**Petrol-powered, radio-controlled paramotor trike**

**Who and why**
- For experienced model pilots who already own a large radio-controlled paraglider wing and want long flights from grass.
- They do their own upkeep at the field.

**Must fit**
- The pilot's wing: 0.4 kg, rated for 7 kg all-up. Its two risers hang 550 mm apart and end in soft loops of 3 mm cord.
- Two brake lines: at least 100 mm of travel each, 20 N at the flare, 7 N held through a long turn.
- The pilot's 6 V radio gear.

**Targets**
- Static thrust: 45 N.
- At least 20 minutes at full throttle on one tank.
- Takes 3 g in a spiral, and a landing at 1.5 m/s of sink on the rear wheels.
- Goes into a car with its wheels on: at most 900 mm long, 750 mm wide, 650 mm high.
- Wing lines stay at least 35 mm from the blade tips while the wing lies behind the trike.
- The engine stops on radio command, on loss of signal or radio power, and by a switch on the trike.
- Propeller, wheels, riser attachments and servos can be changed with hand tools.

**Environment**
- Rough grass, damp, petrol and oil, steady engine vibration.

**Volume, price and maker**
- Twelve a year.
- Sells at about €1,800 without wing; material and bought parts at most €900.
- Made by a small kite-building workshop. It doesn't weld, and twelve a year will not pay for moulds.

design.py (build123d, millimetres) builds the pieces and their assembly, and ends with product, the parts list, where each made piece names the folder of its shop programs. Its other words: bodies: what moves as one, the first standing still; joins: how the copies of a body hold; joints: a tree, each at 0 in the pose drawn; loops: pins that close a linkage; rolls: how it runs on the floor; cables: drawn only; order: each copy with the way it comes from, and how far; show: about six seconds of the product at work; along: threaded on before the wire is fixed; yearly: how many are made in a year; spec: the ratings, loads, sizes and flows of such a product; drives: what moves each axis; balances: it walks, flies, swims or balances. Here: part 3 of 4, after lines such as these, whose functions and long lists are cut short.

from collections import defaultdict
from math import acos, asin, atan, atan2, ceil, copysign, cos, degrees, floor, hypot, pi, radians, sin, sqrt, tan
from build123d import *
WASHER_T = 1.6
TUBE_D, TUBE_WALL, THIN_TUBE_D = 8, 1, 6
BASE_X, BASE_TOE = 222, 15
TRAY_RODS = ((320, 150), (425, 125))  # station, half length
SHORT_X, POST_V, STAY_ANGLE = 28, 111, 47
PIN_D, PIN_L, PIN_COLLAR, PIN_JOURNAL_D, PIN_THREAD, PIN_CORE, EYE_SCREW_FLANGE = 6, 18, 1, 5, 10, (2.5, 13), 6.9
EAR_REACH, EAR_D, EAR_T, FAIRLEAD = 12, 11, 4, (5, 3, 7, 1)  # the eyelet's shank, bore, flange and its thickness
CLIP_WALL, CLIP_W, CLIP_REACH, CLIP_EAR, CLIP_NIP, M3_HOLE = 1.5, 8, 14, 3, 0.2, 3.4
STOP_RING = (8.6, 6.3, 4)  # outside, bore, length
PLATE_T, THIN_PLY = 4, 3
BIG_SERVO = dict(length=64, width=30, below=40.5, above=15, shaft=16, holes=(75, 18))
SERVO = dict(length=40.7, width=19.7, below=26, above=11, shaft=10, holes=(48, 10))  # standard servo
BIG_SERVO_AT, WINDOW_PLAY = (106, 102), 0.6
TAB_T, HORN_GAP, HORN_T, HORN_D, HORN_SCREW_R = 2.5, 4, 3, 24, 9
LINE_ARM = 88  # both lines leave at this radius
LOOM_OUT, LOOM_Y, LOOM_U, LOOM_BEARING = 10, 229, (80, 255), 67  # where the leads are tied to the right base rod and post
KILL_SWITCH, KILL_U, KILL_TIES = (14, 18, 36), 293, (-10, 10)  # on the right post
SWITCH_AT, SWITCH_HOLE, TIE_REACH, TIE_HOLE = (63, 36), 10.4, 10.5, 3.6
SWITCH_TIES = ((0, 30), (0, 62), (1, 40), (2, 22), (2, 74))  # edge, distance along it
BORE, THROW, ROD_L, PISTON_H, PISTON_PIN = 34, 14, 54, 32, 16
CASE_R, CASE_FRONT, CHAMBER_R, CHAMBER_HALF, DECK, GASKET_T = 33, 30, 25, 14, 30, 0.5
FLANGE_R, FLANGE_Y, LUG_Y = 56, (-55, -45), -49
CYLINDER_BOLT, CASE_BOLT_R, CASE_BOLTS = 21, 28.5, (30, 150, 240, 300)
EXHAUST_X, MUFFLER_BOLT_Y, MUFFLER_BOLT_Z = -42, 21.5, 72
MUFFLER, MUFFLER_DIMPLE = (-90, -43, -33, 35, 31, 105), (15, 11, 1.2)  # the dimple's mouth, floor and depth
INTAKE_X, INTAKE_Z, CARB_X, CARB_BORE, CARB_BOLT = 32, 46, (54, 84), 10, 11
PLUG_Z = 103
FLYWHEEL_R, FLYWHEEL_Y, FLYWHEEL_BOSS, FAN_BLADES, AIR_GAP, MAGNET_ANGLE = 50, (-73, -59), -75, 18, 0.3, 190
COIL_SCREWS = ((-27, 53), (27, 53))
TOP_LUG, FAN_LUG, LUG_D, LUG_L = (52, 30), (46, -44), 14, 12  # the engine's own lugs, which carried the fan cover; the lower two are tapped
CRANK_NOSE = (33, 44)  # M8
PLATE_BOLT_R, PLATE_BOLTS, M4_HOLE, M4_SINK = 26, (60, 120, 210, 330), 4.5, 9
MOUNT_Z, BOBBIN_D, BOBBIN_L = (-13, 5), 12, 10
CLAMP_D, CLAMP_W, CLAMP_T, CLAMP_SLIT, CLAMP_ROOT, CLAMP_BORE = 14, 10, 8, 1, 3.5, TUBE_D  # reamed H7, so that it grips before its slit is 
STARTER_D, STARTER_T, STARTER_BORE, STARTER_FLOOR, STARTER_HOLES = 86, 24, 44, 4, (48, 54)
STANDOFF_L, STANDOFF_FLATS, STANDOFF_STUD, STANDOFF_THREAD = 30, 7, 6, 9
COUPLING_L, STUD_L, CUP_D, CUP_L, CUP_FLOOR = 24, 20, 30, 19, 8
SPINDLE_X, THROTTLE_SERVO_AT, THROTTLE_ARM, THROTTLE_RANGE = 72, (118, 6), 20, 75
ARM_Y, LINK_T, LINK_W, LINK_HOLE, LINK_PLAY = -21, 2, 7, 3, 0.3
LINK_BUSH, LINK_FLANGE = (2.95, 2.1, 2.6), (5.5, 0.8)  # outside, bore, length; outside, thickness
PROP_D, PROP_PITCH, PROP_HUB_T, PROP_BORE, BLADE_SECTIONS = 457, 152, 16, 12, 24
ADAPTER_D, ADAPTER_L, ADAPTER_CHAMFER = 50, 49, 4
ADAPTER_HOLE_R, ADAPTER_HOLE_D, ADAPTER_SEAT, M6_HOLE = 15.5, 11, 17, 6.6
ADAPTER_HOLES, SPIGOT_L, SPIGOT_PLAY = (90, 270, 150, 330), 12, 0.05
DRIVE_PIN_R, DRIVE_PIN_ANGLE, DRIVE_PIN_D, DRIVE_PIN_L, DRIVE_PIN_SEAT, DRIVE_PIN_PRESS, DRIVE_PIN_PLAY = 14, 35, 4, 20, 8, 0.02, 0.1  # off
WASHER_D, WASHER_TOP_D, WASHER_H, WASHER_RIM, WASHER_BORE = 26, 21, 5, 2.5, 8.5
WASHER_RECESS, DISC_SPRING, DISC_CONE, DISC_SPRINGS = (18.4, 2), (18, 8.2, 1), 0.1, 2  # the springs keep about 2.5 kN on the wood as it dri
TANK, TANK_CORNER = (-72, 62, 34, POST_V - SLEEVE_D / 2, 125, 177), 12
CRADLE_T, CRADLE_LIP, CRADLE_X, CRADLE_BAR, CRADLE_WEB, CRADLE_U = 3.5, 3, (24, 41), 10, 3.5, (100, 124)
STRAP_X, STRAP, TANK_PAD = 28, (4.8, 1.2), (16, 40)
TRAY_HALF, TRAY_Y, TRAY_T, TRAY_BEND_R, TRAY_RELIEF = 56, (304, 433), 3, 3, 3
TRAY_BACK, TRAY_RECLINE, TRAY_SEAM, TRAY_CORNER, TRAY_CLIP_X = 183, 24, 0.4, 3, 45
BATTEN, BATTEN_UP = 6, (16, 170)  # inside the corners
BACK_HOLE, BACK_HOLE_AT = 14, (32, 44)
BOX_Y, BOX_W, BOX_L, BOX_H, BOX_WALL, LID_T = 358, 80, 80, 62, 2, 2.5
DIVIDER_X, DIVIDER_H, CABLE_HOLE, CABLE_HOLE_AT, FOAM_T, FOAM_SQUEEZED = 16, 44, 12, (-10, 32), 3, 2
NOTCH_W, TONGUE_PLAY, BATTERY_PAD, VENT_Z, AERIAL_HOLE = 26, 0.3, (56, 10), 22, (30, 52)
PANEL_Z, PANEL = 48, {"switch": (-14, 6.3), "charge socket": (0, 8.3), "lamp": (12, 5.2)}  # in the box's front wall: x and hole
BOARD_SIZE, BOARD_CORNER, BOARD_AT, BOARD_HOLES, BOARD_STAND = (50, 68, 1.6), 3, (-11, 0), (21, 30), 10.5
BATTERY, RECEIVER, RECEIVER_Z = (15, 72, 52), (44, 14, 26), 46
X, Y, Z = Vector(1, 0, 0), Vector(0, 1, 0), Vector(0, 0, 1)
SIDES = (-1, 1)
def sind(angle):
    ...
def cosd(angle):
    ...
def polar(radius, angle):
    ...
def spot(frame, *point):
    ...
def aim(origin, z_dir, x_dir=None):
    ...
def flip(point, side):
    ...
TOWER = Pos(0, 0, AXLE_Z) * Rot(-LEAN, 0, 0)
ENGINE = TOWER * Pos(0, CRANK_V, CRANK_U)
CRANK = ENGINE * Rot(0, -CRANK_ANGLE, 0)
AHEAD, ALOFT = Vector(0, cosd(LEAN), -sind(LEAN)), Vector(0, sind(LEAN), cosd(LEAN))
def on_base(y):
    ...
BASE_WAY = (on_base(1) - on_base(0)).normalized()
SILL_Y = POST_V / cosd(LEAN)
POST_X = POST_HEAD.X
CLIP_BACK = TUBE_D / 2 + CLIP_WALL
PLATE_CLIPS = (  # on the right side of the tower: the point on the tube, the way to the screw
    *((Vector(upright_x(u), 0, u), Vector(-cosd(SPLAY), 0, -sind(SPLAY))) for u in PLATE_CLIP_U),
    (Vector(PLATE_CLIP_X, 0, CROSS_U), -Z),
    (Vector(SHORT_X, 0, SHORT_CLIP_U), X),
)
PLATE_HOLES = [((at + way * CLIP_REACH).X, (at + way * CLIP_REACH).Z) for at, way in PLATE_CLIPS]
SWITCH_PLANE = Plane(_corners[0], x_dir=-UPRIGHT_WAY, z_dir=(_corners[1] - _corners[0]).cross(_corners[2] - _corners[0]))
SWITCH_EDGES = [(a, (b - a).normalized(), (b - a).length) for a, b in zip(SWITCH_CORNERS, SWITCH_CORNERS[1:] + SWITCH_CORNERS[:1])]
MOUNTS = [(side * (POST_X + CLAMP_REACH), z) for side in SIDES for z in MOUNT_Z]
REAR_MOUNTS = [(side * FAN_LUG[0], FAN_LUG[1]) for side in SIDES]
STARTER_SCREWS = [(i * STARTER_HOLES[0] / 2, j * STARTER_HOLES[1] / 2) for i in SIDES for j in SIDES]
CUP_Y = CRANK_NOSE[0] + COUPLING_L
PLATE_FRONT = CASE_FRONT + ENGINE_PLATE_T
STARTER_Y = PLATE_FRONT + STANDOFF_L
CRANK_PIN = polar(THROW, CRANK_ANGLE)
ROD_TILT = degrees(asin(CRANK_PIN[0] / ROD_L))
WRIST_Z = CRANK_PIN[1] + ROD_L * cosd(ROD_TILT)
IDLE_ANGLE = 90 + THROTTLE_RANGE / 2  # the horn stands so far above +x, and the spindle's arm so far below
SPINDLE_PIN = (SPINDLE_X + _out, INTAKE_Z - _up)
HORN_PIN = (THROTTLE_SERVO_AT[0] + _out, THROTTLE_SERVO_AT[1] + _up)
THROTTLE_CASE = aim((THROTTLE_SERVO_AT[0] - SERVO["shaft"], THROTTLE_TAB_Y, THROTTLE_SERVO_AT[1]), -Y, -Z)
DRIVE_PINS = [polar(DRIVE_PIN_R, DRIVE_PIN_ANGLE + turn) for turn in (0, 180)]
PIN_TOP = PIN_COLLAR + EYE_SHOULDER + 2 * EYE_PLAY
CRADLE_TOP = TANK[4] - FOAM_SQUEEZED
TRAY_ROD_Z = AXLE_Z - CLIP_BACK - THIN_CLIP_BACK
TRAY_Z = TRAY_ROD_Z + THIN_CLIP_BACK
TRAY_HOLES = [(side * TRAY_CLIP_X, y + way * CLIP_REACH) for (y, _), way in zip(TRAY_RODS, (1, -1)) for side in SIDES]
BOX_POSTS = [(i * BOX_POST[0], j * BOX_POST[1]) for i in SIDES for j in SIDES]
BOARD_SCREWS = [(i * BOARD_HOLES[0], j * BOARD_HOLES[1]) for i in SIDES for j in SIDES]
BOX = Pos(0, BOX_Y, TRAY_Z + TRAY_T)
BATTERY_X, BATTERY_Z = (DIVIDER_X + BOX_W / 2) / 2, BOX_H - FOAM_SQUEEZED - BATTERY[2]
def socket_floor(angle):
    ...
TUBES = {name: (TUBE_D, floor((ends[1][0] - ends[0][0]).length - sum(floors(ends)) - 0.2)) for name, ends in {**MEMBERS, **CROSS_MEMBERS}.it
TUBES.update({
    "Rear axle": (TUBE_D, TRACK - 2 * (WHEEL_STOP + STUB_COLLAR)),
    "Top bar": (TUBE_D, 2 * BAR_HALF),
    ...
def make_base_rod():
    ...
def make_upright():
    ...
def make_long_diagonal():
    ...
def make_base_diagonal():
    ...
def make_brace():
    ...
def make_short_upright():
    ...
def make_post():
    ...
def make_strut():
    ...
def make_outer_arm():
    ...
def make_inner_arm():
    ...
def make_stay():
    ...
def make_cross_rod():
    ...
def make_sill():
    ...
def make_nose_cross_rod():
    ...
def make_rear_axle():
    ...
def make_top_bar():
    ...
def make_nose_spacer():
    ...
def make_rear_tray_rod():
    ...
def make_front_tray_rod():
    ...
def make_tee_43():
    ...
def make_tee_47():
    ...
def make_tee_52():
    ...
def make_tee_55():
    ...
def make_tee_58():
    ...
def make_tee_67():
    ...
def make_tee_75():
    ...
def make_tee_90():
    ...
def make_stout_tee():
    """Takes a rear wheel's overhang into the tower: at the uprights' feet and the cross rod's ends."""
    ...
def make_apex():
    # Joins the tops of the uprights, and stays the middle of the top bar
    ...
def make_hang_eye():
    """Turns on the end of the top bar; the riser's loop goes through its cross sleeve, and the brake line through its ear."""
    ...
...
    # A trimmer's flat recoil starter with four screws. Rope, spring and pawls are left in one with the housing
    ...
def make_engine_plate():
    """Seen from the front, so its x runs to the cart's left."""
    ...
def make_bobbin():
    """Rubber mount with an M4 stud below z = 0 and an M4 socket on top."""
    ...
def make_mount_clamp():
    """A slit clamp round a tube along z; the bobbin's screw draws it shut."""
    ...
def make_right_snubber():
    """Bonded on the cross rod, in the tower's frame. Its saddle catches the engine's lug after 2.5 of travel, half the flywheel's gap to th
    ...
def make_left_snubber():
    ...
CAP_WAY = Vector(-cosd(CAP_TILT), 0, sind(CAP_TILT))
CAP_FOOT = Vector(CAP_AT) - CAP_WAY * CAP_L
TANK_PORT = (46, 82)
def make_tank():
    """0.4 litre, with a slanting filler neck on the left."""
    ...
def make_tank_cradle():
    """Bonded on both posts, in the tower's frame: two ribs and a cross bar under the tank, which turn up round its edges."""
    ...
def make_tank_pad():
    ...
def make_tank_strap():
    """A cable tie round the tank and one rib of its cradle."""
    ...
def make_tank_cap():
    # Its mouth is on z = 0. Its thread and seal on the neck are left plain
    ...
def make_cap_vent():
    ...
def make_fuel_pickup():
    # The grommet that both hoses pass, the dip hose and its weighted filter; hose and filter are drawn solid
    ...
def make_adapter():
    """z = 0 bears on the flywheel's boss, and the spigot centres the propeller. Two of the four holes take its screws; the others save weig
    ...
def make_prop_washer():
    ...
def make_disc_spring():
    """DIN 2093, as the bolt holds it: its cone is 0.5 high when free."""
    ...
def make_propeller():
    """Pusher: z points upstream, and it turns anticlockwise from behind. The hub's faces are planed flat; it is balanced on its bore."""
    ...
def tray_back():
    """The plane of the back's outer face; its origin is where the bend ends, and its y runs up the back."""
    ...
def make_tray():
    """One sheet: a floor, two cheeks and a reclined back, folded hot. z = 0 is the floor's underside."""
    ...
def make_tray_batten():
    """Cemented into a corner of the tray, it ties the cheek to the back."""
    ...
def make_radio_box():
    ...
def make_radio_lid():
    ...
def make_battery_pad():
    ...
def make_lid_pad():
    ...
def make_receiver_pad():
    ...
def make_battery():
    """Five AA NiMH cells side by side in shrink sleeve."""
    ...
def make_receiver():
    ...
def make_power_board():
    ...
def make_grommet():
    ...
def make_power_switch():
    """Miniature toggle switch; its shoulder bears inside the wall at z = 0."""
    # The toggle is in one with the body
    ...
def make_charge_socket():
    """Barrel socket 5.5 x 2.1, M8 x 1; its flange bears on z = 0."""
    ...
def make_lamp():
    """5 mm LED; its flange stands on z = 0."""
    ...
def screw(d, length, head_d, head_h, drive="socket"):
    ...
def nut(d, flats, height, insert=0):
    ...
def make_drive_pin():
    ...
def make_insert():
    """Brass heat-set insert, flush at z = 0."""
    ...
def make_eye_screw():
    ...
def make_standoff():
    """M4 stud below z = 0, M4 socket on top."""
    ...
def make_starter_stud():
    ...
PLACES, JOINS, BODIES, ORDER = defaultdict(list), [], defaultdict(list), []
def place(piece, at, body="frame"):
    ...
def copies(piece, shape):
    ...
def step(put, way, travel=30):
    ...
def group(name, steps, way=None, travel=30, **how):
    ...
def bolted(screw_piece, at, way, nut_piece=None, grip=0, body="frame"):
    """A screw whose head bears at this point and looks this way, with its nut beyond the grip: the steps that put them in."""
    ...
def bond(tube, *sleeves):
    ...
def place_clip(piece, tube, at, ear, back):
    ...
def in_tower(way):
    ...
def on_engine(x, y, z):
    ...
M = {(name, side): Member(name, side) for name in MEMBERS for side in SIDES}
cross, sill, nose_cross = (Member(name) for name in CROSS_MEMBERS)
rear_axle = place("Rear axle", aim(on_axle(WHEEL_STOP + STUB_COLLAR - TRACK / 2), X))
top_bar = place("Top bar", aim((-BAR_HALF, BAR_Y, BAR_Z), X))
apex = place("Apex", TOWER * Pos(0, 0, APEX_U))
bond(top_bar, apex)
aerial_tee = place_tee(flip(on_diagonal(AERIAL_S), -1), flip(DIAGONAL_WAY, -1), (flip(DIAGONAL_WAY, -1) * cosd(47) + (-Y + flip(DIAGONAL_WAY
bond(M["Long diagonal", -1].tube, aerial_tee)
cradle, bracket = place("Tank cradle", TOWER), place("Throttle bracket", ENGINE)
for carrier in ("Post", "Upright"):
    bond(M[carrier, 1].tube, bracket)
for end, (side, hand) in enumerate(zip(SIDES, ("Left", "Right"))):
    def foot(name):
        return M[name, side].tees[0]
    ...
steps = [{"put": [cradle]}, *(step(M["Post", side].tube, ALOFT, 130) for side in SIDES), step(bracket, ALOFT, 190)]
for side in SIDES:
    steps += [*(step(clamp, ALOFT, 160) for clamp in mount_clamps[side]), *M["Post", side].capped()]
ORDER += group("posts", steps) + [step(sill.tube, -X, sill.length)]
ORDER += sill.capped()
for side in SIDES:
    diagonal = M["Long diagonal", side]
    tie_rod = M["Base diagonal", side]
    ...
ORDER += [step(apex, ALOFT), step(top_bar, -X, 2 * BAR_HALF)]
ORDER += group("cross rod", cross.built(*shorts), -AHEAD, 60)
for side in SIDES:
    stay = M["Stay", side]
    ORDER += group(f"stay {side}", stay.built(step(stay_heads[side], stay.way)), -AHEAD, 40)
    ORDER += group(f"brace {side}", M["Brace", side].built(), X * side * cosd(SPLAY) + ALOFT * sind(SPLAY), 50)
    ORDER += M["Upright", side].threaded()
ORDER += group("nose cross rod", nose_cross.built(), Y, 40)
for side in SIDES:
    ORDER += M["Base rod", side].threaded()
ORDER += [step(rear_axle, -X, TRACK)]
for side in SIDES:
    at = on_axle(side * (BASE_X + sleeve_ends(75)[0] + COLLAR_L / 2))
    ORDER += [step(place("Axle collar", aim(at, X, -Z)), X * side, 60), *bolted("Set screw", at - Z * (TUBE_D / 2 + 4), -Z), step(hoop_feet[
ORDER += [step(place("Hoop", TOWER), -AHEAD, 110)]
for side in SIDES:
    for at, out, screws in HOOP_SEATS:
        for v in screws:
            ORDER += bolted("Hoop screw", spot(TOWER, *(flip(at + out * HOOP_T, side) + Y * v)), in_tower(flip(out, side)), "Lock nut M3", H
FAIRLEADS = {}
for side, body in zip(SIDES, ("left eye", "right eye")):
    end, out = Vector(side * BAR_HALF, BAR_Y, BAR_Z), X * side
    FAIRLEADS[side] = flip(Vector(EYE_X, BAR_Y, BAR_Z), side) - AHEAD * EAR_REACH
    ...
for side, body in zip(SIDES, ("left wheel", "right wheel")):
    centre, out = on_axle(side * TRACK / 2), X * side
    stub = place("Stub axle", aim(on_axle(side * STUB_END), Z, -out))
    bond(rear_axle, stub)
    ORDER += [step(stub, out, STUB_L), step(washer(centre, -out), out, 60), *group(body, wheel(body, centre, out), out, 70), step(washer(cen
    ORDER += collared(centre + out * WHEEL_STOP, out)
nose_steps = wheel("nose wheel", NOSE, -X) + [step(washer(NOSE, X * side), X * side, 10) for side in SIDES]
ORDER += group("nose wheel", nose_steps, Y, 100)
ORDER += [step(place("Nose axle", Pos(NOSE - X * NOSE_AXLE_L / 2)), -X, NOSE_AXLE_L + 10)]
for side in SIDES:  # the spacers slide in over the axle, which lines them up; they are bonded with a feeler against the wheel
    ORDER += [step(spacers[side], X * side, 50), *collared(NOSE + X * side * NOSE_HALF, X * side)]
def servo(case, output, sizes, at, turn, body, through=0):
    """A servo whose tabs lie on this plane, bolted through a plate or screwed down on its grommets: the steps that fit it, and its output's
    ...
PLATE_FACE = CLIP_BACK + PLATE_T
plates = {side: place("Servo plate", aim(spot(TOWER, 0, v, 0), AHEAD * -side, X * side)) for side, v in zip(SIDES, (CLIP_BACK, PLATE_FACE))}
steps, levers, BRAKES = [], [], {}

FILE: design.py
for side, hand, turn in zip(SIDES, ("Left", "Right"), (0, 180)):
    body, (x, u) = f"{hand.lower()} lever", BIG_SERVO_AT
    fitted, shaft = servo("Brake servo case", "Brake servo output", BIG_SERVO, aim(spot(TOWER, side * x, PLATE_FACE, u), AHEAD, -X), turn, body, PLATE_T)
    BRAKES[hand] = shaft * Pos(0, 0, HORN_GAP + HORN_T)
    steps += fitted
    levers += [{"put": [place("Brake lever", BRAKES[hand], body)], "path": [AHEAD * 3, -ALOFT * 50]}]
    for way in SIDES:
        levers += bolted("Lever screw", spot(BRAKES[hand], way * HORN_SCREW_R, 0, THIN_PLY), AHEAD, body=body)
for side in SIDES:
    for (at, way), carrier in zip(PLATE_CLIPS, (M["Upright", side], M["Upright", side], cross, M["Short upright", side])):
        ORDER += [step(place_clip("Clip", carrier.tube, spot(TOWER, *flip(at, side)), in_tower(flip(way, side)), AHEAD), -AHEAD, 20)]
    ORDER += [{"put": [plates[side]], "path": [AHEAD * 4, X * side * 95, X * side * 120 + ALOFT * 150]}]
for side in SIDES:
    for x, u in PLATE_HOLES:
        ORDER += bolted("Clip screw", spot(TOWER, side * x, CLIP_BACK - CLIP_EAR, u), -AHEAD, "Lock nut M3", CLIP_EAR + PLATE_T)
ORDER += steps + levers

# Tank
tank = [place("Tank", TOWER), place("Fuel pickup", TOWER * Pos(*TANK_PORT, TANK[5]))] + [place(piece, TOWER * aim(CAP_FOOT, CAP_WAY)) for piece in ("Tank cap", "Cap vent")]
pads = [place("Tank pad", TOWER * Pos(side * sum(CRADLE_X) / 2, (TANK[2] + TANK[3]) / 2, CRADLE_TOP)) for side in SIDES]
bond(cradle, *pads)
ORDER += [step(pads, ALOFT), {"put": tank, "path": [ALOFT * 8, -AHEAD, ALOFT * 76, -X * 220]}]
for side in SIDES:
    strap = place("Tank strap", TOWER * Pos(side * STRAP_X, 0, 0))
    JOINS += [[strap, tank[0], "tie"], [strap, cradle, "tie"]]
    ORDER += [{"put": [strap], "in_place": "tied"}]

# Engine. It floats on its six bobbins as far as the snubbers let it, but counts with the frame
ROD = ENGINE * Pos(CRANK_PIN[0], 0, CRANK_PIN[1]) * Rot(0, -ROD_TILT, 0)
PISTON = ENGINE * Pos(0, 0, WRIST_Z)
FORWARD, AFT = Rot(-90, 0, 0), Rot(90, 0, 0)  # turn a piece's z along +y, -y
engine = [place(piece, ENGINE) for piece in ("Rear crankcase", "Front crankcase", "Base gasket", "Cylinder", "Coil core", "Ignition coil")]
engine += [place(piece, ENGINE * Pos(0, 0, PLUG_Z)) for piece in ("Spark plug", "Plug boot")]
engine += [place(piece, CRANK, "crank") for piece in ("Crankshaft", "Flywheel key", "Flywheel")]
engine += [place("Flywheel nut", CRANK * Pos(0, FLYWHEEL_BOSS - 3, 0) * AFT, "crank")]
for side, turn in zip(SIDES, (AFT, FORWARD)):
    seat = ENGINE * Pos(0, side * CHAMBER_HALF, 0) * turn
    engine += [place("Bearing outer ring", seat), place("Bearing inner ring", seat, "crank"), place("Crank seal", seat * Pos(0, 0, 9))]
engine += [place("Connecting rod", ROD, "rod"), place("Big end cage", ROD * Pos(0, -4.8, 0) * FORWARD, "rod"), place("Small end cage", ROD * Pos(0, -4.8, ROD_L) * FORWARD, "rod")]
engine += [place("Piston", PISTON, "piston"), place("Wrist pin", PISTON * Pos(0, -14, 0) * FORWARD, "piston")]
engine += [place("Piston ring", PISTON * Pos(0, 0, PISTON_PIN - below), "piston") for below in (4, 7.5)]
engine += [place("Case screw", ENGINE * Pos(x, 22, z) * FORWARD) for x, z in (polar(CASE_BOLT_R, angle) for angle in CASE_BOLTS)]
engine += [place("Cylinder screw", ENGINE * Pos(i * CYLINDER_BOLT, j * CYLINDER_BOLT, DECK + GASKET_T + 5.5)) for i in SIDES for j in SIDES]
engine += [place("Coil screw", ENGINE * Pos(x, FLYWHEEL_Y[1] - 13, z) * AFT) for x, z in COIL_SCREWS]

steps = [{"put": engine}, step(place("Engine plate", aim(on_engine(0, CASE_FRONT, 0), AHEAD, -X)), AHEAD)]
for x, z in (polar(PLATE_BOLT_R, angle) for angle in PLATE_BOLTS):
    steps += bolted("Plate screw", on_engine(x, PLATE_FRONT, z), AHEAD)
for x, z in MOUNTS:
    steps += [step(place("Bobbin", aim(on_engine(x, PLATE_FRONT, z), AHEAD)), AHEAD, 15), step(place("Lock nut M4", aim(on_engine(x, CASE_FRONT, z), -AHEAD)), -AHEAD, 8)]
for x, z in REAR_MOUNTS:
    steps += [step(place("Bobbin", aim(on_engine(x, LUG_Y, z), -AHEAD)), -AHEAD, 30)]
ORDER += group("engine", steps, path=[ALOFT * 24, -AHEAD * 220])
for x, z in MOUNTS:
    ORDER += bolted("Mount screw", on_engine(x, PLATE_FRONT + BOBBIN_L + CLAMP_T, z), AHEAD)
for x, z in REAR_MOUNTS:
    ORDER += bolted("Mount screw", on_engine(x, LUG_Y - BOBBIN_L - CLAMP_T, z), -AHEAD)

for piece, y in (("Coupling nut", CRANK_NOSE[0]), ("Starter stud", CUP_Y + CUP_FLOOR), ("Starter cup", CUP_Y)):
    ORDER += [step(place(piece, CRANK * Pos(0, y, 0) * FORWARD, "crank"), AHEAD)]
ORDER += [step(place("Standoff", aim(on_engine(x, PLATE_FRONT, z), AHEAD, ALOFT)), AHEAD, 45) for x, z in STARTER_SCREWS]
ORDER += [step(place("Starter", ENGINE), AHEAD, 40)]
for x, z in STARTER_SCREWS:
    ORDER += [step(place("Starter screw", aim(on_engine(x, STARTER_Y + STARTER_FLOOR, z), AHEAD)), AHEAD, 35)]
ORDER += [step([place(piece, ENGINE) for piece in ("Exhaust gasket", "Muffler", "Spark screen")], -X, 120)]
for side in SIDES:
    ORDER += [step(place("Muffler screw", aim(on_engine(MUFFLER[0] + MUFFLER_DIMPLE[2], side * MUFFLER_BOLT_Y, MUFFLER_BOLT_Z), -X)), -X, 70)]
carburettor = [place(piece, ENGINE) for piece in ("Intake insulator", "Carburettor", "Choke lever")] + [place("Primer bulb", ENGINE * Pos(69, 0, INTAKE_Z + 30))]
carburettor += [place("Throttle spindle", ENGINE * Pos(SPINDLE_X, 0, INTAKE_Z) * Rot(0, IDLE_ANGLE, 0), "throttle")]
ORDER += [step(carburettor, X, 100)]
for side in SIDES:
    ORDER += [step(place("Carburettor screw", aim(on_engine(CARB_X[1], 0, INTAKE_Z + side * CARB_BOLT), X)), X, 70)]

# Throttle
steps, horn = servo("Throttle servo case", "Throttle servo horn", SERVO, ENGINE * THROTTLE_CASE, 90 + IDLE_ANGLE, "throttle horn")
ORDER += steps
link_y = ARM_Y - LINK_PLAY
HORN_EYE, SPINDLE_EYE = on_engine(HORN_PIN[0], link_y, HORN_PIN[1]), on_engine(SPINDLE_PIN[0], link_y, SPINDLE_PIN[1])
ORDER += [step(place("Throttle link", aim(HORN_EYE, -AHEAD, SPINDLE_EYE - HORN_EYE), "throttle link"), -AHEAD, 10)]
for eye, body in ((HORN_EYE, "throttle horn"), (SPINDLE_EYE, "throttle")):
    seat = aim(eye + AHEAD * LINK_PLAY, -AHEAD)
    ORDER += [step(place("Link bush", seat, body), -AHEAD, 5), step(place("Link screw", seat * Pos(0, 0, LINK_BUSH[2] + LINK_FLANGE[1]), body), -AHEAD, 10)]

# Stop switch, and the plug of the brake servos' leads
SWITCH, switch_out = SWITCH_PLANE.location, SWITCH_PLANE.z_dir * copysign(1, SWITCH_PLANE.z_dir.X)
switch_plate = place("Switch plate", SWITCH * Pos(0, 0, -THIN_PLY / 2))
STOP = spot(SWITCH, *SWITCH_AT, 0)
steps = [{"put": [switch_plate]}, step(place("Stop switch", aim(STOP + switch_out * THIN_PLY / 2, switch_out)), switch_out), step(place("Switch nut", aim(STOP - switch_out * THIN_PLY / 2, -switch_out)), -switch_out, 20)]
ORDER += group("stop switch", steps, switch_out, 50)
for k, s in SWITCH_TIES:
    start, way, _ = SWITCH_EDGES[k]
    tie = place("Plate tie", SWITCH * aim(start + way * s, way, Z.cross(way)))
    JOINS += [[tie, switch_plate, "tie"], [tie, M[("Upright", "Strut", "Long diagonal")[k], 1].tube, "tie"]]
    ORDER += [{"put": [tie], "in_place": "tied"}]
tie_rod = M["Base diagonal", -1]
PLUG = aim(tie_rod.start + tie_rod.way * 50, tie_rod.way, -Z)
plug, tie = place("Servo plug", PLUG), place("Plug tie", PLUG)
JOINS += [[tie, plug, "tie"], [tie, tie_rod.tube, "tie"]]
ORDER += [step(plug, -Z), {"put": [tie], "in_place": "tied"}]

# Ties keep the leads out of the propeller's draught
LOOM_WAY, POST_LOOM_WAY = (Z * 2 + Z.cross(BASE_WAY) * 3).normalized(), in_tower(Vector(polar(1, LOOM_BEARING)))
for carrier, at in (("Base rod", aim(on_base(LOOM_Y), BASE_WAY, LOOM_WAY)), *(("Post", aim(spot(TOWER, POST_X, POST_V, u), ALOFT, POST_LOOM_WAY)) for u in LOOM_U)):
    tie = place("Loom tie", at)
    JOINS.append([tie, M[carrier, 1].tube, "tie"])
    ORDER += [{"put": [tie], "in_place": "tied"}]

# The kill switch stands by the engine, so that the magneto's wires stay over 250 from the receiver
KILL = TOWER * Pos(POST_X, POST_V, KILL_U)
kill_switch = place("Kill switch", KILL)
ORDER += [step(kill_switch, X)]
for z in KILL_TIES:
    tie = place("Kill tie", KILL * Pos(0, 0, z))
    JOINS += [[tie, kill_switch, "tie"], [tie, M["Post", 1].tube, "tie"]]
    ORDER += [{"put": [tie], "in_place": "tied"}]

# Tray rods, tray and radio
tray_rods = []
for (y, half), name in zip(TRAY_RODS, ("Rear tray rod", "Front tray rod")):
    rod = place(name, aim((-half, y, TRAY_ROD_Z), X))
    on_right = on_base(y + CLIP_REACH * (1 + sind(BASE_TOE)))
    beside = (CLIP_W + STOP_RING[2]) / 2
    rings = [(side, place("Stop ring", aim((side * x - STOP_RING[2] / 2, y, TRAY_ROD_Z), X))) for side in SIDES for x in (TRAY_CLIP_X + beside, on_right.X - CLIP_REACH * cosd(BASE_TOE) - beside)]
    bond(rod, *(copy for _, copy in rings))
    tray_rods.append(rod)
    ORDER += group(name.lower(), [{"put": [rod]}, *(step(copy, X * side, half) for side, copy in rings)], -Z)
    for side in SIDES:
        inward, on_rod = Vector(-side * cosd(BASE_TOE), -sind(BASE_TOE), 0), flip(on_right, side)
        hole = on_rod + inward * CLIP_REACH
        ORDER += [step(place_clip("Clip", M["Base rod", side].tube, on_rod, inward, -Z), Z, 20), step(place_clip("Thin clip", rod, Vector(hole.X, y, TRAY_ROD_Z), Y, Z), -Z, 20)]
        ORDER += bolted("Clip screw", hole - Z * (CLIP_BACK - CLIP_EAR), Z, "Lock nut M3", 2 * CLIP_EAR)

box, tray, lid = place("Radio box", BOX), place("Tray", Pos(0, 0, TRAY_Z)), place("Radio lid", BOX * Pos(0, 0, BOX_H))
BOARD = BOX * Pos(*BOARD_AT, BOARD_STAND)
inserts = [place("Insert", BOX * Pos(*at, BOX_H)) for at in BOX_POSTS]
JOINS += [[copy, box, "press"] for copy in inserts]
steps = [{"put": [box]}, step(inserts, Z, 10), step(place("Power board", BOARD), Z, 60)]
for at in BOARD_SCREWS:
    steps += bolted("Box screw", spot(BOARD, *at, BOARD_SIZE[2]), Z)
steps += [step(place("Grommet", aim(spot(BOX, CABLE_HOLE_AT[0], -BOX_L / 2, CABLE_HOLE_AT[1]), Y)), -Y, 10)]
TOGGLE, SOCKET, LAMP = (aim(spot(BOX, x, BOX_L / 2 - BOX_WALL, PANEL_Z), Y, Z) for x, _ in PANEL.values())
lamp = place("Lamp", LAMP * Pos(0, 0, -1))
steps += [step(place("Charge socket", SOCKET * Pos(0, 0, BOX_WALL)), Y), step(place("Socket nut", SOCKET * Pos(0, 0, -4)), -Y, 15), step(lamp, -Y, 15)]
steps += [step(place("Power switch", TOGGLE), -Y, 20), step(place("Toggle nut", TOGGLE * Pos(0, 0, BOX_WALL)), Y, 20)]
WALL = BOX * Pos(BOX_WALL - BOX_W / 2, 0, RECEIVER_Z)
RADIO = WALL * Pos(FOAM_T, 0, 0) * Rot(0, 0, 90)
receiver_pad, receiver = place("Receiver pad", aim(WALL.position, X, Y)), place("Receiver", RADIO)
JOINS += [[lamp, box, "glue"], [receiver_pad, box, "glue"], [receiver_pad, receiver, "glue"]]
steps += [step(receiver_pad, Z, 40), step(receiver, Z, 40)]
for x, way in ((DIVIDER_X + BOX_WALL, X), (BOX_W / 2 - BOX_WALL, -X)):
    pad = place("Battery pad", aim(spot(BOX, x, 0, BATTERY_Z + 18), way, Y))
    JOINS.append([pad, box, "glue"])
    steps += [step(pad, Z, 60)]
steps += [step(place("Battery", BOX * Pos(BATTERY_X, 0, BATTERY_Z)), Z, 65)]
pad = place("Lid pad", BOX * Pos(BATTERY_X, -10, BOX_H - FOAM_T))
JOINS.append([pad, lid, "glue"])
steps += group("lid", [{"put": [lid]}, step(pad, -Z)], Z, 30)
for at in BOX_POSTS:
    steps += bolted("Lid screw", spot(BOX, *at, BOX_H + LID_T), Z)
for (x, y), k in zip(TRAY_HOLES, (0, 0, 1, 1)):
    ORDER += [step(place_clip("Thin clip", tray_rods[k], Vector(x, TRAY_RODS[k][0], TRAY_ROD_Z), Y * (1 - 2 * k), Z), -Z, 20)]
back = tray_back()
corners = [back.from_local_coords((side * (TRAY_HALF - TRAY_T - BATTEN / 2), BATTEN_UP[0], -TRAY_T - BATTEN / 2)) + Z * TRAY_Z for side in SIDES]
battens = [place("Tray batten", aim(corner, back.y_dir, X)) for corner in corners]
bond(tray, *battens)
ORDER += group("tray", [{"put": [tray]}, step(battens, -back.z_dir)], path=[Z * 14, X * 200])
ORDER += group("radio", steps, Z, 140)
for at in TRAY_HOLES:
    ORDER += bolted("Tray screw", Vector(*at, TRAY_Z + TRAY_T + BOX_WALL), Z, "Lock nut M3", BOX_WALL + TRAY_T + CLIP_EAR)

# Adapter and propeller
ADAPTER = CRANK * Pos(0, FLYWHEEL_BOSS, 0) * AFT
adapter = place("Adapter", ADAPTER, "crank")
ORDER += [step(adapter, -AHEAD)]
for angle, at in zip(ADAPTER_HOLES, DRIVE_PINS):
    pin = place("Drive pin", ADAPTER * Pos(*at, ADAPTER_L - DRIVE_PIN_SEAT), "crank")
    JOINS.append([pin, adapter, "press"])
    ORDER += [step(place("Adapter screw", ADAPTER * Pos(*polar(ADAPTER_HOLE_R, angle), ADAPTER_SEAT), "crank"), -AHEAD, 70), step(pin, -AHEAD, 15)]
HUB_FACE = ADAPTER * Pos(0, 0, ADAPTER_L + PROP_HUB_T)
SPRING_SEAT = HUB_FACE * Pos(0, 0, WASHER_H - WASHER_RECESS[1])
ORDER += [step(place("Propeller", HUB_FACE * Rot(180, 0, 0), "crank"), -AHEAD), step(place("Prop washer", HUB_FACE, "crank"), -AHEAD)]
ORDER += [step(place("Disc spring", SPRING_SEAT * Pos(0, 0, k * DISC_SPRING[2]), "crank"), -AHEAD, 10) for k in range(DISC_SPRINGS)]
ORDER += [step(place("Prop bolt", SPRING_SEAT * Pos(0, 0, DISC_SPRINGS * DISC_SPRING[2] + DISC_CONE), "crank"), -AHEAD, 45)]


# ---------------------------------------------------------------- cables, hoses and lines
def cable(d, finish, *points):
    """Points on the frame, or (body, point); the cable runs smoothly through them."""
    stops = [point if isinstance(point, tuple) else ("frame", point) for point in points]
    ways = [(stops[min(k + 1, len(stops) - 1)][1] - stops[max(k - 1, 0)][1]).normalized() for k in range(len(stops))]
    return {"d": d, "finish": finish, "through": [[body, at, way] for (body, at), way in zip(stops, ways)]}


def cores(d, finishes, shift, *points):
    """A flat lead of several cores."""
    return [cable(d, finish, *(point + shift * d * (k - (len(finishes) - 1) / 2) for point in points)) for k, finish in enumerate(finishes)]


def on_tower(x, v, u):
    return spot(TOWER, x, v, u)


def wound(top, turns, side=1):
    """Down round a short upright."""
    return [on_tower(side * (SHORT_X + 6.5 * cosd(90 * k)), -side * 6.5 * sind(90 * k), top - 2 * k) for k in range(4 * turns + 2)]


HEADERS = {"J1": (-4, 18), "J2": (16.5, 18), "J3": (2, -4.5), "J4": (0, -19), "J5": (17.5, -19), "J6": (2, -28), "J7": (-1, 4.5)}  # on the board; keyed, latching, no two alike


def header(name, up=10, x=0):
    return spot(BOARD, *HEADERS[name], BOARD_SIZE[2] + up) + X * x


def up_the_post(out, *heights):
    return [on_tower(POST_X, POST_V, u) + POST_LOOM_WAY * LOOM_OUT + POST_LOOM_WAY.cross(ALOFT) * out for u in heights]


def brake_line(side, start):
    """A brake line from its lever to the fairlead, and the silicone sleeve round it below the fairlead."""
    eye = "right eye" if side > 0 else "left eye"
    below, above = ((eye, FAIRLEADS[side] + ALOFT * z) for z in (-EAR_T, EAR_T))
    return [cable(1, "white plastic", start, below), cable(1, "white plastic", below, above, (eye, above[1] + ALOFT * 20)), cable(2, "clear", start, below)]


def out_of_box(name, x, z, pin=0):
    """From a header through the grommet and the tray's back, then along the right base rod to the sill."""
    hole = spot(BOX, CABLE_HOLE_AT[0] + x, -BOX_L / 2, CABLE_HOLE_AT[1] + z)
    back = tray_back().from_local_coords((BACK_HOLE_AT[0] + x, BACK_HOLE_AT[1] + z, 0)) + Z * TRAY_Z
    beside = LOOM_WAY * (LOOM_OUT + 0.7 * x) + BASE_WAY.cross(LOOM_WAY) * 0.7 * z
    return [header(name, x=pin), header(name, 16, pin), hole + Y * 8, hole + Y * 3, hole - Y * 4, Vector(10, 303 + x, 116 + z), back + Vector(-2, 7, 2), back + Vector(2, -5, -2), Vector(56, 272 + x, 110 + z), Vector(110, 268 + x, 94 + z),
            on_base(LOOM_Y + 22) + beside * 1.6, *(on_base(LOOM_Y + y) + beside for y in (8, -8)), on_base(LOOM_Y - 22) + beside * 1.4, Vector(138 + x, 164, 91 + z), Vector(100, SILL_Y + 12 + x, 91 + z), Vector(62, SILL_Y + 11 + x, 89 + z)]


SERVO_LEAD, POWER_LEAD = ("#2e2019 plastic", "#f0702e plastic", "#ffb266 plastic"), ("#c0281e plastic", "black rubber")
terminals = [STOP - switch_out * 14 + ALOFT * z for z in (2, -2)]
coil_tab, coil_earth = on_engine(2.5, -81.5, 87), on_engine(COIL_SCREWS[1][0] + 3, -76, COIL_SCREWS[1][1])
coil_fork = on_tower(24, -9, 312)
plug_rows, plug_out = [spot(PLUG, 8, side * 1.5, -13) for side in SIDES], spot(PLUG, 8, 0, 13)  # a row of pins for each brake servo
to_plug = [on_tower(-10, -8, 34), on_tower(-30, -9, 36), on_tower(-41, 2, 26), on_tower(-30, 16, -8), plug_rows[1]]
LINE_HOLES = {hand: spot(at, LINE_ARM, 0, THIN_PLY) for hand, at in BRAKES.items()}
kill_in, kill_out = (spot(KILL, TUBE_D / 2 + KILL_SWITCH[0] / 2, 0, side * KILL_SWITCH[2] / 2) for side in SIDES)
servo_lead = spot(ENGINE * THROTTLE_CASE, 0, -SERVO["length"] / 2, 3.5 - SERVO["below"])

# Supply: 6 V from the five-cell pack (J1), 6 A peak, through a 6 A fuse and the power switch (J2), with a diode against a reversed pack.
# Each branch has its own fuse, so that a chafed lead leaves the others alive:
#   receiver, 40 mA, and the controller's 3.3 V, 20 mA: 1 A fuse, diode and hold-up capacitor; the link from J3 also brings back four channels
#   right and left brake servos, 2.5 A peak each: 3 A fuses, J4, two 22 AWG extensions and their orange leads
#   throttle servo, 0.8 A peak: 1.5 A fuse, J5;  each servo has its own driver and potentiometer
#   the controller slows the throttle's opening and stops it at 45 N of static thrust
#   kill switch, 30 mA: 0.5 A fuse, J6; its opto-coupler earths the coil's primary on command, or when pulses or supply fail
#   charge socket, 0.5 A, ahead of the switch: 1 A fuse, J7;  the lamp on J7 blinks when the pack is low
#   magneto: feeds itself; thick lead to the plug; the stop switch earths its primary by the blue and red crimps
CABLES = [
    cable(5, "dark grey rubber", on_engine(-15, -81, 84), on_tower(-13, -18, 312), on_tower(2, -19, 326), on_tower(13, -8, 337), on_tower(7, 14, 346), on_engine(0, -28, PLUG_Z + 33)),
    cable(5, "#1e90ff plastic", coil_tab, coil_tab + ALOFT * 13),
    cable(4.5, "#c0281e plastic", terminals[0], terminals[0] - AHEAD * 17),
    cable(1.8, "black rubber", coil_tab + ALOFT * 13, on_tower(9, -26, 334), on_tower(20, -22, 356), on_tower(24, -2, 374), terminals[0] - AHEAD * 17),
    cable(1.8, "black rubber", terminals[1], on_tower(26, 8, 368), on_tower(29, -8, 345), on_tower(32, -14, 305), coil_earth),
    cable(2.5, "black rubber", *out_of_box("J6", 1.7, 1.7), *up_the_post(-1.5, 66, 95, 140, 190, 235, 258), kill_in - ALOFT * 7 + AHEAD * 2, kill_in),
    cable(2.5, "black rubber", kill_out, kill_out + ALOFT * 8 - AHEAD * 3, on_tower(47, 90, 324), on_tower(42, 50, 320), on_tower(30, 0, 316), coil_fork),
    cable(1.5, "black rubber", coil_fork, on_tower(10, -17, 307), coil_tab),
    cable(1.5, "black rubber", coil_fork, on_tower(31, -16, 296), coil_earth),
    cable(2.5, "black rubber", *out_of_box("J5", 1.7, -1.7), *up_the_post(1.5, 66, 95, 135), on_tower(60, 121, 163), on_tower(82, 114, 190), on_tower(80, 98, 215), servo_lead - X * 8 + AHEAD * 3, servo_lead),
    *[cable(3.2, "black rubber", *out_of_box("J4", -1.7, z, pin), Vector(30, SILL_Y + 10, 80 + z), Vector(-10, SILL_Y + 3, 73 + z), Vector(-44, 100, 72 + z), Vector(-52, 68, 73 + z), plug_out) for z, pin in ((1.7, -3.75), (-1.7, 3.75))],
    *cores(1.4, SERVO_LEAD, ALOFT, on_tower(BIG_SERVO_AT[0], -27, BIG_SERVO_AT[1] - BIG_SERVO["length"] / 2), on_tower(98, -24, 62), on_tower(62, -10, 64), *wound(66, 3), *to_plug),
    *cores(1.4, SERVO_LEAD, ALOFT, on_tower(-BIG_SERVO_AT[0], -27, BIG_SERVO_AT[1] - BIG_SERVO["length"] / 2), on_tower(-98, -24, 62), on_tower(-62, -10, 64), *wound(66, 2, -1),
           on_tower(-14, 10, 36), Vector(-9, 22, 86), Vector(-16, 20, 67), plug_rows[0]),
    *cores(2, POWER_LEAD, Y, spot(BOX, BATTERY_X - BATTERY[0] / 2, 8, 54), spot(BOX, 12, 8, 54), spot(BOX, -4, 9, 52), header("J1", 20) - Y * 2, header("J1")),
    *cores(2, POWER_LEAD, Y, header("J2"), header("J2", 18) - X, spot(BOX, -5, 15, 38), spot(TOGGLE, -2.4, 0, -22), spot(TOGGLE, -2.4, 0, -15)),
    *[cable(1.4, finish, header("J7", x=pin), header("J7", 20, pin), spot(SOCKET, 0, 2 * side, -20), spot(SOCKET, 0, 2 * side, BOX_WALL - 13)) for finish, pin, side in zip(POWER_LEAD, (5, 0), (1, -1))],
    *[cable(1.2, finish, header("J7", x=pin), spot(BOX, pin - 10, 3, 42 + 2 * side), spot(BOX, 4, 10, PANEL_Z + 2 * side), spot(LAMP, 1.3 * side, 0, -14), spot(LAMP, 1.3 * side, 0, -5))
      for finish, pin, side in zip(POWER_LEAD, (-5, -2.5), (1, -1))],
    cable(3, "black rubber", header("J3"), header("J3", 19), spot(BOX, -9, -12, 42), spot(RADIO, -16, -RECEIVER[1] - 6, 0), spot(RADIO, -16, -RECEIVER[1], 0)),
    cable(1.2, "black rubber", spot(RADIO, RECEIVER[0] / 2, -7, AERIAL_HOLE[1] - RECEIVER_Z), spot(BOX, -33, *AERIAL_HOLE), spot(BOX, -38, *AERIAL_HOLE), spot(BOX, -43, *AERIAL_HOLE), spot(BOX, -48, 20, 66),
          spot(BOX, -46, 0, 90), spot(PLACES["Tee 47"][-1], *(Vector(cosd(47), 0, sind(47)) * 44)),
          spot(PLACES["Tee 47"][-1], *(Vector(cosd(47), 0, sind(47)) * socket_floor(47)))),  # aerial, tucked into the spare tee
    *[cable(5, "#d8c83a plastic", on_tower(TANK_PORT[0] + 3 * side, TANK_PORT[1], TANK[5] + 3), on_tower(TANK_PORT[0] + 5 * side + 2, 76, 196), on_engine(62, side * 7, 6), on_engine(62, side * 7, INTAKE_Z - 27)) for side in SIDES],  # fuel feed and return
    # The wing's brake lines, drawn as far as the fairleads; each lever's quarter turn takes in 110.
    # A stretched silicone sleeve, tied to line and hang eye, keeps each one taut across the propeller's intake when the wing is down
    *brake_line(1, ("right lever", LINE_HOLES["Right"] + AHEAD * 1.2)),
    *brake_line(-1, ("left lever", LINE_HOLES["Left"] + AHEAD * 1.2)),
]


if __name__ == "__main__":
    assembly = Compound(children=[
        *copies("Base rod", make_base_rod()),  # Base rod
        *copies("Tee 75", make_tee_75()),  # Tee 75
        *copies("Upright", make_upright()),  # Upright
        *copies("Tee 67", make_tee_67()),  # Tee 67
        *copies("Stout tee", make_stout_tee()),  # Stout tee
        *copies("Long diagonal", make_long_diagonal()),  # Long diagonal
        *copies("Tee 52", make_tee_52()),  # Tee 52
        *copies("Tee 58", make_tee_58()),  # Tee 58
        *copies("Base diagonal", make_base_diagonal()),  # Base diagonal
        *copies("Tee 47", make_tee_47()),  # Tee 47
        *copies("Brace", make_brace()),  # Brace
        *copies("Tee 43", make_tee_43()),  # Tee 43
        *copies("Short upright", make_short_upright()),  # Short upright
        *copies("Tee 90", make_tee_90()),  # Tee 90
        *copies("Post", make_post()),  # Post
        *copies("Strut", make_strut()),  # Strut
        *copies("Tee 55", make_tee_55()),  # Tee 55
        *copies("Outer arm", make_outer_arm()),  # Outer arm
        *copies("Inner arm", make_inner_arm()),  # Inner arm
        *copies("Stay", make_stay()),  # Stay
        *copies("Cross rod", make_cross_rod()),  # Cross rod
        *copies("Sill", make_sill()),  # Sill
        *copies("Nose cross rod", make_nose_cross_rod()),  # Nose cross rod
        *copies("Rear axle", make_rear_axle()),  # Rear axle
        *copies("Top bar", make_top_bar()),  # Top bar
        *copies("Apex", make_apex()),  # Apex
        *copies("Nose spacer", make_nose_spacer()),  # Nose spacer
        *copies("Left stay head", make_left_stay_head()),  # Left stay head
        *copies("Left hoop foot", make_left_hoop_foot()),  # Left hoop foot
        *copies("Mount clamp", make_mount_clamp()),  # Mount clamp
        *copies("Right stay head", make_right_stay_head()),  # Right stay head
        *copies("Right hoop foot", make_right_hoop_foot()),  # Right hoop foot
        *copies("Left snubber", make_left_snubber()),  # Left snubber
        *copies("Right snubber", make_right_snubber()),  # Right snubber
        *copies("Axle collar", make_axle_collar()),  # Axle collar
        *copies("Set screw", screw(3, 4, 0, 0)),  # Set screw
        *copies("Hoop", make_hoop()),  # Hoop
        *copies("Hoop screw", screw(3, 12, 5.7, 1.65)),  # Hoop screw
        *copies("Lock nut M3", nut(3, 5.5, 2.4, 1.6)),  # Lock nut M3
        *copies("Eye pin", make_eye_pin()),  # Eye pin
        *copies("Hang eye", make_hang_eye()),  # Hang eye
        *copies("Fairlead", make_fairlead()),  # Fairlead
        *copies("Eye screw", make_eye_screw()),  # Eye screw
        *copies("Stub axle", make_stub_axle()),  # Stub axle
        *copies("Wheel washer", ring(12, 6.4, WASHER_T)),  # Wheel washer
        *copies("Tyre", make_tyre()),  # Tyre
        *copies("Tyre valve", make_tyre_valve()),  # Tyre valve
        *copies("Hub half", make_hub_half()),  # Hub half
        *copies("Wheel bush", make_wheel_bush()),  # Wheel bush
        *copies("Hub screw", screw(2.5, 25, 4.5, 2.5)),  # Hub screw
        *copies("Hub nut", nut(2.5, 5, 2)),  # Hub nut
        *copies("Wheel collar", make_wheel_collar()),  # Wheel collar
        *copies("Nose axle", make_nose_axle()),  # Nose axle
        *copies("Tank", make_tank()),  # Tank
        *copies("Fuel pickup", make_fuel_pickup()),  # Fuel pickup
        *copies("Tank cap", make_tank_cap()),  # Tank cap
        *copies("Cap vent", make_cap_vent()),  # Cap vent
        *copies("Tank cradle", make_tank_cradle()),  # Tank cradle
        *copies("Tank pad", make_tank_pad()),  # Tank pad
        *copies("Tank strap", make_tank_strap()),  # Tank strap
        *copies("Clip", make_clip()),  # Clip
        *copies("Rear crankcase", make_rear_crankcase()),  # Rear crankcase
        *copies("Front crankcase", make_front_crankcase()),  # Front crankcase
        *copies("Base gasket", make_base_gasket()),  # Base gasket
        *copies("Cylinder", make_cylinder()),  # Cylinder
        *copies("Coil core", make_coil_core()),  # Coil core
        *copies("Ignition coil", make_ignition_coil()),  # Ignition coil
        *copies("Spark plug", make_spark_plug()),  # Spark plug
        *copies("Plug boot", make_plug_boot()),  # Plug boot
        *copies("Crankshaft", make_crankshaft()),  # Crankshaft
        *copies("Flywheel key", make_flywheel_key()),  # Flywheel key
        *copies("Flywheel", make_flywheel()),  # Flywheel
        *copies("Starter cup", make_starter_cup()),  # Starter cup
        *copies("Flywheel nut", nut(8, 13, 6.8)),  # Flywheel nut
        *copies("Bearing outer ring", make_bearing_outer_ring()),  # Bearing outer ring
        *copies("Bearing inner ring", make_bearing_inner_ring()),  # Bearing inner ring
        *copies("Crank seal", make_crank_seal()),  # Crank seal
        *copies("Connecting rod", make_connecting_rod()),  # Connecting rod
        *copies("Big end cage", make_big_end_cage()),  # Big end cage
        *copies("Small end cage", make_small_end_cage()),  # Small end cage
        *copies("Piston", make_piston()),  # Piston
        *copies("Wrist pin", make_wrist_pin()),  # Wrist pin
        *copies("Piston ring", make_piston_ring()),  # Piston ring
        *copies("Case screw", screw(4, 40, 7, 4)),  # Case screw
        *copies("Cylinder screw", screw(5, 16, 8.5, 5)),  # Cylinder screw
        *copies("Coil screw", screw(4, 20, 7, 4)),  # Coil screw
        *copies("Engine plate", make_engine_plate()),  # Engine plate
        *copies("Plate screw", screw(4, 16, 8.96, 2.48, "countersunk")),  # Plate screw
        *copies("Bobbin", make_bobbin()),  # Bobbin
        *copies("Lock nut M4", nut(4, 7, 3.2, 1.8)),  # Lock nut M4
        *copies("Mount screw", screw(4, 12, 7, 4)),  # Mount screw
        *copies("Coupling nut", nut(8, 13, COUPLING_L)),  # Coupling nut
        *copies("Starter stud", make_starter_stud()),  # Starter stud
        *copies("Standoff", make_standoff()),  # Standoff
        *copies("Starter", make_starter()),  # Starter
        *copies("Starter screw", screw(4, 10, 7, 4)),  # Starter screw
        *copies("Exhaust gasket", make_exhaust_gasket()),  # Exhaust gasket
        *copies("Muffler", make_muffler()),  # Muffler
        *copies("Spark screen", make_spark_screen()),  # Spark screen
        *copies("Muffler screw", screw(5, 60, 9.5, 2.75)),  # Muffler screw
        *copies("Intake insulator", make_intake_insulator()),  # Intake insulator
        *copies("Carburettor", make_carburettor()),  # Carburettor
        *copies("Choke lever", make_choke_lever()),  # Choke lever
        *copies("Primer bulb", make_primer_bulb()),  # Primer bulb
        *copies("Throttle spindle", make_throttle_spindle()),  # Throttle spindle
        *copies("Carburettor screw", screw(4, 60, 7, 4)),  # Carburettor screw
        *copies("Throttle servo case", make_throttle_servo()),  # Throttle servo case
        *copies("Throttle servo horn", make_throttle_horn()),  # Throttle servo horn
        *copies("Throttle servo screw head", make_servo_screw_head()),  # Throttle servo screw head
        *copies("Throttle servo grommet", make_servo_grommet()),  # Throttle servo grommet
        *copies("Throttle servo eyelet", make_servo_eyelet()),  # Throttle servo eyelet
        *copies("Servo screw", screw(2.2, 13, 4.2, 1.83, "cross")),  # Servo screw
        *copies("Throttle bracket", make_throttle_bracket()),  # Throttle bracket
        *copies("Clip screw", screw(3, 12, 5.6, 2.4, "cross")),  # Clip screw
        *copies("Throttle link", make_throttle_link()),  # Throttle link
        *copies("Link bush", make_link_bush()),  # Link bush
        *copies("Link screw", screw(2, 6, 3.8, 2)),  # Link screw
        *copies("Servo plate", make_servo_plate()),  # Servo plate
        *copies("Brake servo case", make_big_servo()),  # Brake servo case
        *copies("Brake servo output", make_servo_output()),  # Brake servo output
        *copies("Brake servo screw head", make_servo_screw_head()),  # Brake servo screw head
        *copies("Brake lever", make_brake_lever()),  # Brake lever
        *copies("Lever screw", screw(2.5, 6, 5, 2.1, "cross")),  # Lever screw

        *copies("Switch plate", make_switch_plate()),  # Switch plate
        *copies("Stop switch", make_stop_switch()),  # Stop switch
        *copies("Switch nut", nut(10, 16, 5)),  # Switch nut
        *copies("Plate tie", make_plate_tie()),  # Plate tie
        *copies("Servo plug", make_servo_plug()),  # Servo plug
        *copies("Plug tie", make_plug_tie()),  # Plug tie
        *copies("Loom tie", make_loom_tie()),  # Loom tie
        *copies("Kill switch", make_kill_switch()),  # Kill switch
        *copies("Kill tie", make_kill_tie()),  # Kill tie
        *copies("Rear tray rod", make_rear_tray_rod()),  # Rear tray rod
        *copies("Thin clip", make_thin_clip()),  # Thin clip
        *copies("Stop ring", make_stop_ring()),  # Stop ring
        *copies("Front tray rod", make_front_tray_rod()),  # Front tray rod
        *copies("Radio box", make_radio_box()),  # Radio box
        *copies("Tray", make_tray()),  # Tray
        *copies("Tray batten", make_tray_batten()),  # Tray batten
        *copies("Tray screw", screw(3, 14, 5.6, 2.4, "cross")),  # Tray screw
        *copies("Radio lid", make_radio_lid()),  # Radio lid
        *copies("Power board", make_power_board()),  # Power board
        *copies("Grommet", make_grommet()),  # Grommet
        *copies("Receiver pad", make_receiver_pad()),  # Receiver pad
        *copies("Receiver", make_receiver()),  # Receiver
        *copies("Battery pad", make_battery_pad()),  # Battery pad
        *copies("Battery", make_battery()),  # Battery
        *copies("Power switch", make_power_switch()),  # Power switch
        *copies("Box screw", screw(2.9, 9.5, 5.5, 2.4, "cross")),  # Box screw
        *copies("Toggle nut", nut(6, 10, 3.2)),  # Toggle nut
        *copies("Charge socket", make_charge_socket()),  # Charge socket
        *copies("Socket nut", nut(8, 13, 4)),  # Socket nut
        *copies("Lamp", make_lamp()),  # Lamp
        *copies("Insert", make_insert()),  # Insert
        *copies("Lid screw", screw(3, 8, 5.6, 2.4, "cross")),  # Lid screw
        *copies("Lid pad", make_lid_pad()),  # Lid pad
        *copies("Adapter", make_adapter()),  # Adapter
        *copies("Drive pin", make_drive_pin()),  # Drive pin
        *copies("Adapter screw", screw(6, 30, 10, 6)),  # Adapter screw
        *copies("Propeller", make_propeller()),  # Propeller
        *copies("Prop washer", make_prop_washer()),  # Prop washer
        *copies("Disc spring", make_disc_spring()),  # Disc spring
        *copies("Prop bolt", screw(8, 30, 13, 5.3, "hexagon")),  # Prop bolt
    ])


def made(material, finish, *names):
    return {name: {"folder": name.lower().replace(" ", "_"), "material": material, "finish": finish} for name in names}


def unit(name, parts):
    """The parts of one bought unit: material, finish, and what else is known."""
    return {piece: {"bought": name, "material": material, "finish": finish, **(more[0] if more else {})} for piece, (material, finish, *more) in parts.items()}


def thread(d, pitch, start, end, male=False):
    return {"male": male, "d": d, "pitch": pitch, "from": start, "to": end}


def servo_unit(hand, name, grams, output):
    holes = [(side * HORN_SCREW_R, 2.5, 0.45) for side in SIDES] if output == "output" else [(THROTTLE_ARM, 2, 0.4)]
    return unit(name, {
        f"{hand} servo case": ("PA6-GF30", BLACK, {"grams": grams}),
        f"{hand} servo {output}": (ALUMINIUM, "aluminium", {"threads": [thread(d, pitch, (x, 0, HORN_GAP + HORN_T), (x, 0, HORN_GAP)) for x, d, pitch in holes]}),
        f"{hand} servo screw head": ("mild steel S235", "zinc steel"),
        **({f"{hand} servo grommet": ("rubber NBR", "black rubber"), f"{hand} servo eyelet": ("brass C260", "brass")} if output == "horn" else {}),
    })


BLACK, CAST, STEEL = "#1c1d1f plastic", "aluminium A380", "alloy steel 42CrMo4"
CAST_GREY, ALUMINIUM = "#a3a29b paint", "aluminium 6061-T6"
PIECES = {
    **made("aluminium 7075-T6", "black anodised", *TUBES),  # drawn kite spar: it carries the cart at 3 g in a spiral, or on one riser
    **made(ALUMINIUM, "black anodised", "Mount clamp", "Engine plate"),
    **made("PA12", BLACK, *(piece for piece in PLACES if piece.startswith("Tee ")), "Apex", "Hang eye", "Left hoop foot", "Right hoop foot", "Left stay head", "Right stay head", "Radio box", "Radio lid"),
    **made("PA12", BLACK, "Stout tee", "Throttle bracket", "Left snubber", "Right snubber", "Tank cradle", "Stop ring"),
    **made("PP", "#1b1e1d plastic", "Hoop"),
    **made("ABS", "#1b1e1d plastic", "Tray", "Tray batten"),
    **made("plywood", "#ecd6bb varnish", "Servo plate", "Switch plate", "Brake lever"),
    **made("beech", "#f6dcae varnish", "Propeller"),
    **made(ALUMINIUM, "aluminium", "Adapter", "Prop washer"),
    "Eye pin": {"folder": "eye_pin", "material": ALUMINIUM, "finish": "aluminium", "threads": [thread(3, 0.5, (0, 0, PIN_TOP), (0, 0, PIN_TOP - PIN_THREAD))]},
    **made(ALUMINIUM, "polished aluminium", "Hub half"),
    **made("phosphor bronze", "bronze", "Wheel bush"),
    **made(STEEL, "zinc steel", "Stub axle"),
    **made("stainless steel 303", "stainless steel", "Nose axle"),
    **made("brass C360", "nickel", "Wheel collar", "Axle collar"),
    **made("brass C360", "brass", "Link bush"),
    **made("acetal (POM)", "#4aa3df plastic", "Throttle link"),
    **made("foam", "dark grey foam", "Battery pad", "Lid pad", "Receiver pad", "Tank pad"),
    **made("FR4", "green plastic", "Power board"),
    **unit("inflatable model aircraft tyre 6.5 inch with valve", {"Tyre": ("rubber NR", "#1d2020 rubber"), "Tyre valve": ("brass C360", "brass")}),
    **unit("two-stroke petrol engine 25 cc 0.8 kW with magneto", {
        "Rear crankcase": (CAST, CAST_GREY, {"threads": [thread(4, 0.7, (x, LUG_Y, z), (x, LUG_Y + LUG_L, z)) for x, z in REAR_MOUNTS]}),
        "Front crankcase": (CAST, CAST_GREY, {"threads": [thread(4, 0.7, (x, CASE_FRONT, z), (x, CASE_FRONT - 14, z)) for x, z in (polar(PLATE_BOLT_R, angle) for angle in PLATE_BOLTS)]}),
        "Cylinder": (CAST, "#b4b4b0 paint", {"threads": [
            *(thread(5, 0.8, (EXHAUST_X, side * MUFFLER_BOLT_Y, MUFFLER_BOLT_Z), (EXHAUST_X + 15, side * MUFFLER_BOLT_Y, MUFFLER_BOLT_Z)) for side in SIDES),
            *(thread(4, 0.7, (INTAKE_X, 0, INTAKE_Z + side * CARB_BOLT), (INTAKE_X - 12, 0, INTAKE_Z + side * CARB_BOLT)) for side in SIDES)]}),
        "Flywheel": (CAST, "#b0b2ae paint", {"threads": [thread(6, 1, (0, FLYWHEEL_BOSS, side * ADAPTER_HOLE_R), (0, FLYWHEEL_Y[1], side * ADAPTER_HOLE_R)) for side in SIDES]}),
        "Piston": (CAST, "aluminium"),
        "Piston ring": ("cast iron", "blackened steel"),
        "Base gasket": ("card", "dark grey paint"),
        "Crank seal": ("rubber FKM", "black rubber"),
        "Coil core": ("electrical steel M400-50A", "#2b3134 paint", {"grams": 70}),
        "Ignition coil": ("PBT-GF30", "#2b2f33 plastic", {"grams": 55}),
        "Spark plug": ("steel C45", "white paint", {"grams": 20}),
        "Plug boot": ("silicone", "black rubber"),
        "Crankshaft": (STEEL, "steel", {"threads": [thread(8, 1.25, (0, CRANK_NOSE[1], 0), (0, CRANK_NOSE[0], 0), True)]}),
        **{piece: (STEEL, "steel") for piece in ("Connecting rod", "Wrist pin", "Flywheel key", "Flywheel nut", "Case screw", "Cylinder screw")},
        "Coil screw": (STEEL, "blackened steel"),
        **{piece: ("bearing steel 100Cr6", "steel") for piece in ("Bearing outer ring", "Bearing inner ring", "Big end cage", "Small end cage")},
    }),
    **unit("trimmer muffler with gasket and spark screen", {"Muffler": ("steel DC01", "#b9b8b0 paint"), "Exhaust gasket": ("aluminium 1050-H14", "aluminium"), "Spark screen": ("stainless steel 304", "stainless steel")}),
    **unit("diaphragm carburettor 10 mm with insulator, primer and choke", {
        "Intake insulator": ("bakelite", BLACK),
        "Carburettor": (CAST, "aluminium"),
        "Choke lever": ("PA6", "#b3262c plastic"),
        "Primer bulb": ("rubber NBR", "#e08a3c plastic"),
        "Throttle spindle": ("brass C360", "brass", {"threads": [thread(2, 0.4, (THROTTLE_ARM, ARM_Y, 0), (THROTTLE_ARM, ARM_Y + HORN_T, 0))]}),
    }),
    **unit("recoil starter for a 25 cc engine", {"Starter": ("PA6-GF30", BLACK, {"grams": 110})}),
    **unit("starter cup M8 for a 25 cc engine", {"Starter cup": (CAST, "aluminium", {"threads": [thread(8, 1.25, (0, 0, 0), (0, 0, CUP_FLOOR))]})}),
    **unit("coupling nut DIN 6334 M8 x 24", {"Coupling nut": ("mild steel S235", "zinc steel", {"threads": [thread(8, 1.25, (0, 0, 0), (0, 0, COUPLING_L))]})}),
    **unit("hexagon standoff M4 x 30, stud and socket", {"Standoff": ("free-cutting steel 11SMnPb30", "zinc steel", {"threads": [
        thread(4, 0.7, (0, 0, 0), (0, 0, -STANDOFF_STUD), True), thread(4, 0.7, (0, 0, STANDOFF_L), (0, 0, STANDOFF_L - STANDOFF_THREAD))]})}),
    **unit("flanged button head screw ISO 7380-2 M3 x 8", {"Eye screw": ("stainless steel 304", "stainless steel", {"threads": [thread(3, 0.5, (0, 0, 0), (0, 0, -8), True)]})}),
    **unit("disc spring DIN 2093 18 x 8.2 x 1", {"Disc spring": ("spring steel", "zinc steel")}),
    **unit("brushcutter fuel tank 0.4 l with vented cap and pickup", {
        "Tank": ("HDPE", "#efe3d2 plastic"),
        "Tank cap": ("PA6", "#23272a plastic"),
        "Cap vent": ("HDPE", "white plastic"),
        "Fuel pickup": ("rubber NBR", "black rubber"),
    }),
    **servo_unit("Brake", "quarter-scale servo 6 V 2.4 N m with aluminium disc", 148, "output"),
    **servo_unit("Throttle", "standard servo 6 V 0.4 N m with aluminium arm, grommets and eyelets", 38, "horn"),
    **unit("oil-proof neoprene mount 12 x 10, M4 stud and socket", {"Bobbin": ("rubber CR", "dark grey rubber", {"grams": 5, "threads": [thread(4, 0.7, (0, 0, 0), (0, 0, -10), True), thread(4, 0.7, (0, 0, BOBBIN_L), (0, 0, BOBBIN_L - 6))]})}),
    **unit("polished line eyelet, 3 mm bore", {"Fairlead": ("stainless steel 304", "stainless steel")}),
    **unit("nylon P-clip 8 mm", {"Clip": ("PA6", BLACK, {"flexible": True})}),
    **unit("nylon P-clip 6 mm", {"Thin clip": ("PA6", BLACK, {"flexible": True})}),
    **unit("cable tie 2.5 x 100, white", {"Plate tie": ("PA6", "white plastic", {"flexible": True})}),
    **unit("cable tie 2.5 x 100, black", {"Plug tie": ("PA6", BLACK, {"flexible": True})}),
    **unit("cable tie 2.5 x 140, black", {"Loom tie": ("PA6", BLACK, {"flexible": True})}),
    **unit("cable tie 2.5 x 120, black", {"Kill tie": ("PA6", BLACK, {"flexible": True})}),
    **unit("cable tie 4.8 x 300, natural", {"Tank strap": ("PA6", "#efe3d2 plastic", {"flexible": True})}),
    **unit("opto-isolated fail-safe magneto kill switch, 4.8 to 6 V", {"Kill switch": ("ABS", BLACK, {"grams": 15})}),
    **unit("six-pin latching wire-to-wire connector, 3 A", {"Servo plug": ("PA6", BLACK, {"grams": 3})}),
    **unit("engine stop switch, M10 x 0.75", {"Stop switch": ("brass C360", "nickel", {"grams": 12, "threads": [thread(10, 0.75, (0, 0, 0), (0, 0, -11), True)]})}),
    **unit("miniature toggle switch 6 A, M6 x 0.75", {"Power switch": ("PA6", "nickel", {"grams": 5, "threads": [thread(6, 0.75, (0, 0, 0), (0, 0, 8), True)]})}),
    **unit("NiMH receiver battery, 5 AA cells, 6 V 2000 mAh", {"Battery": ("PVC", "#2f7d4a plastic", {"grams": 140})}),
    **unit("radio receiver, 4 channels, 4.8 to 6 V", {"Receiver": ("ABS", BLACK, {"grams": 22})}),
    **unit("rubber grommet for a 12 mm hole", {"Grommet": ("rubber EPDM", "black rubber")}),
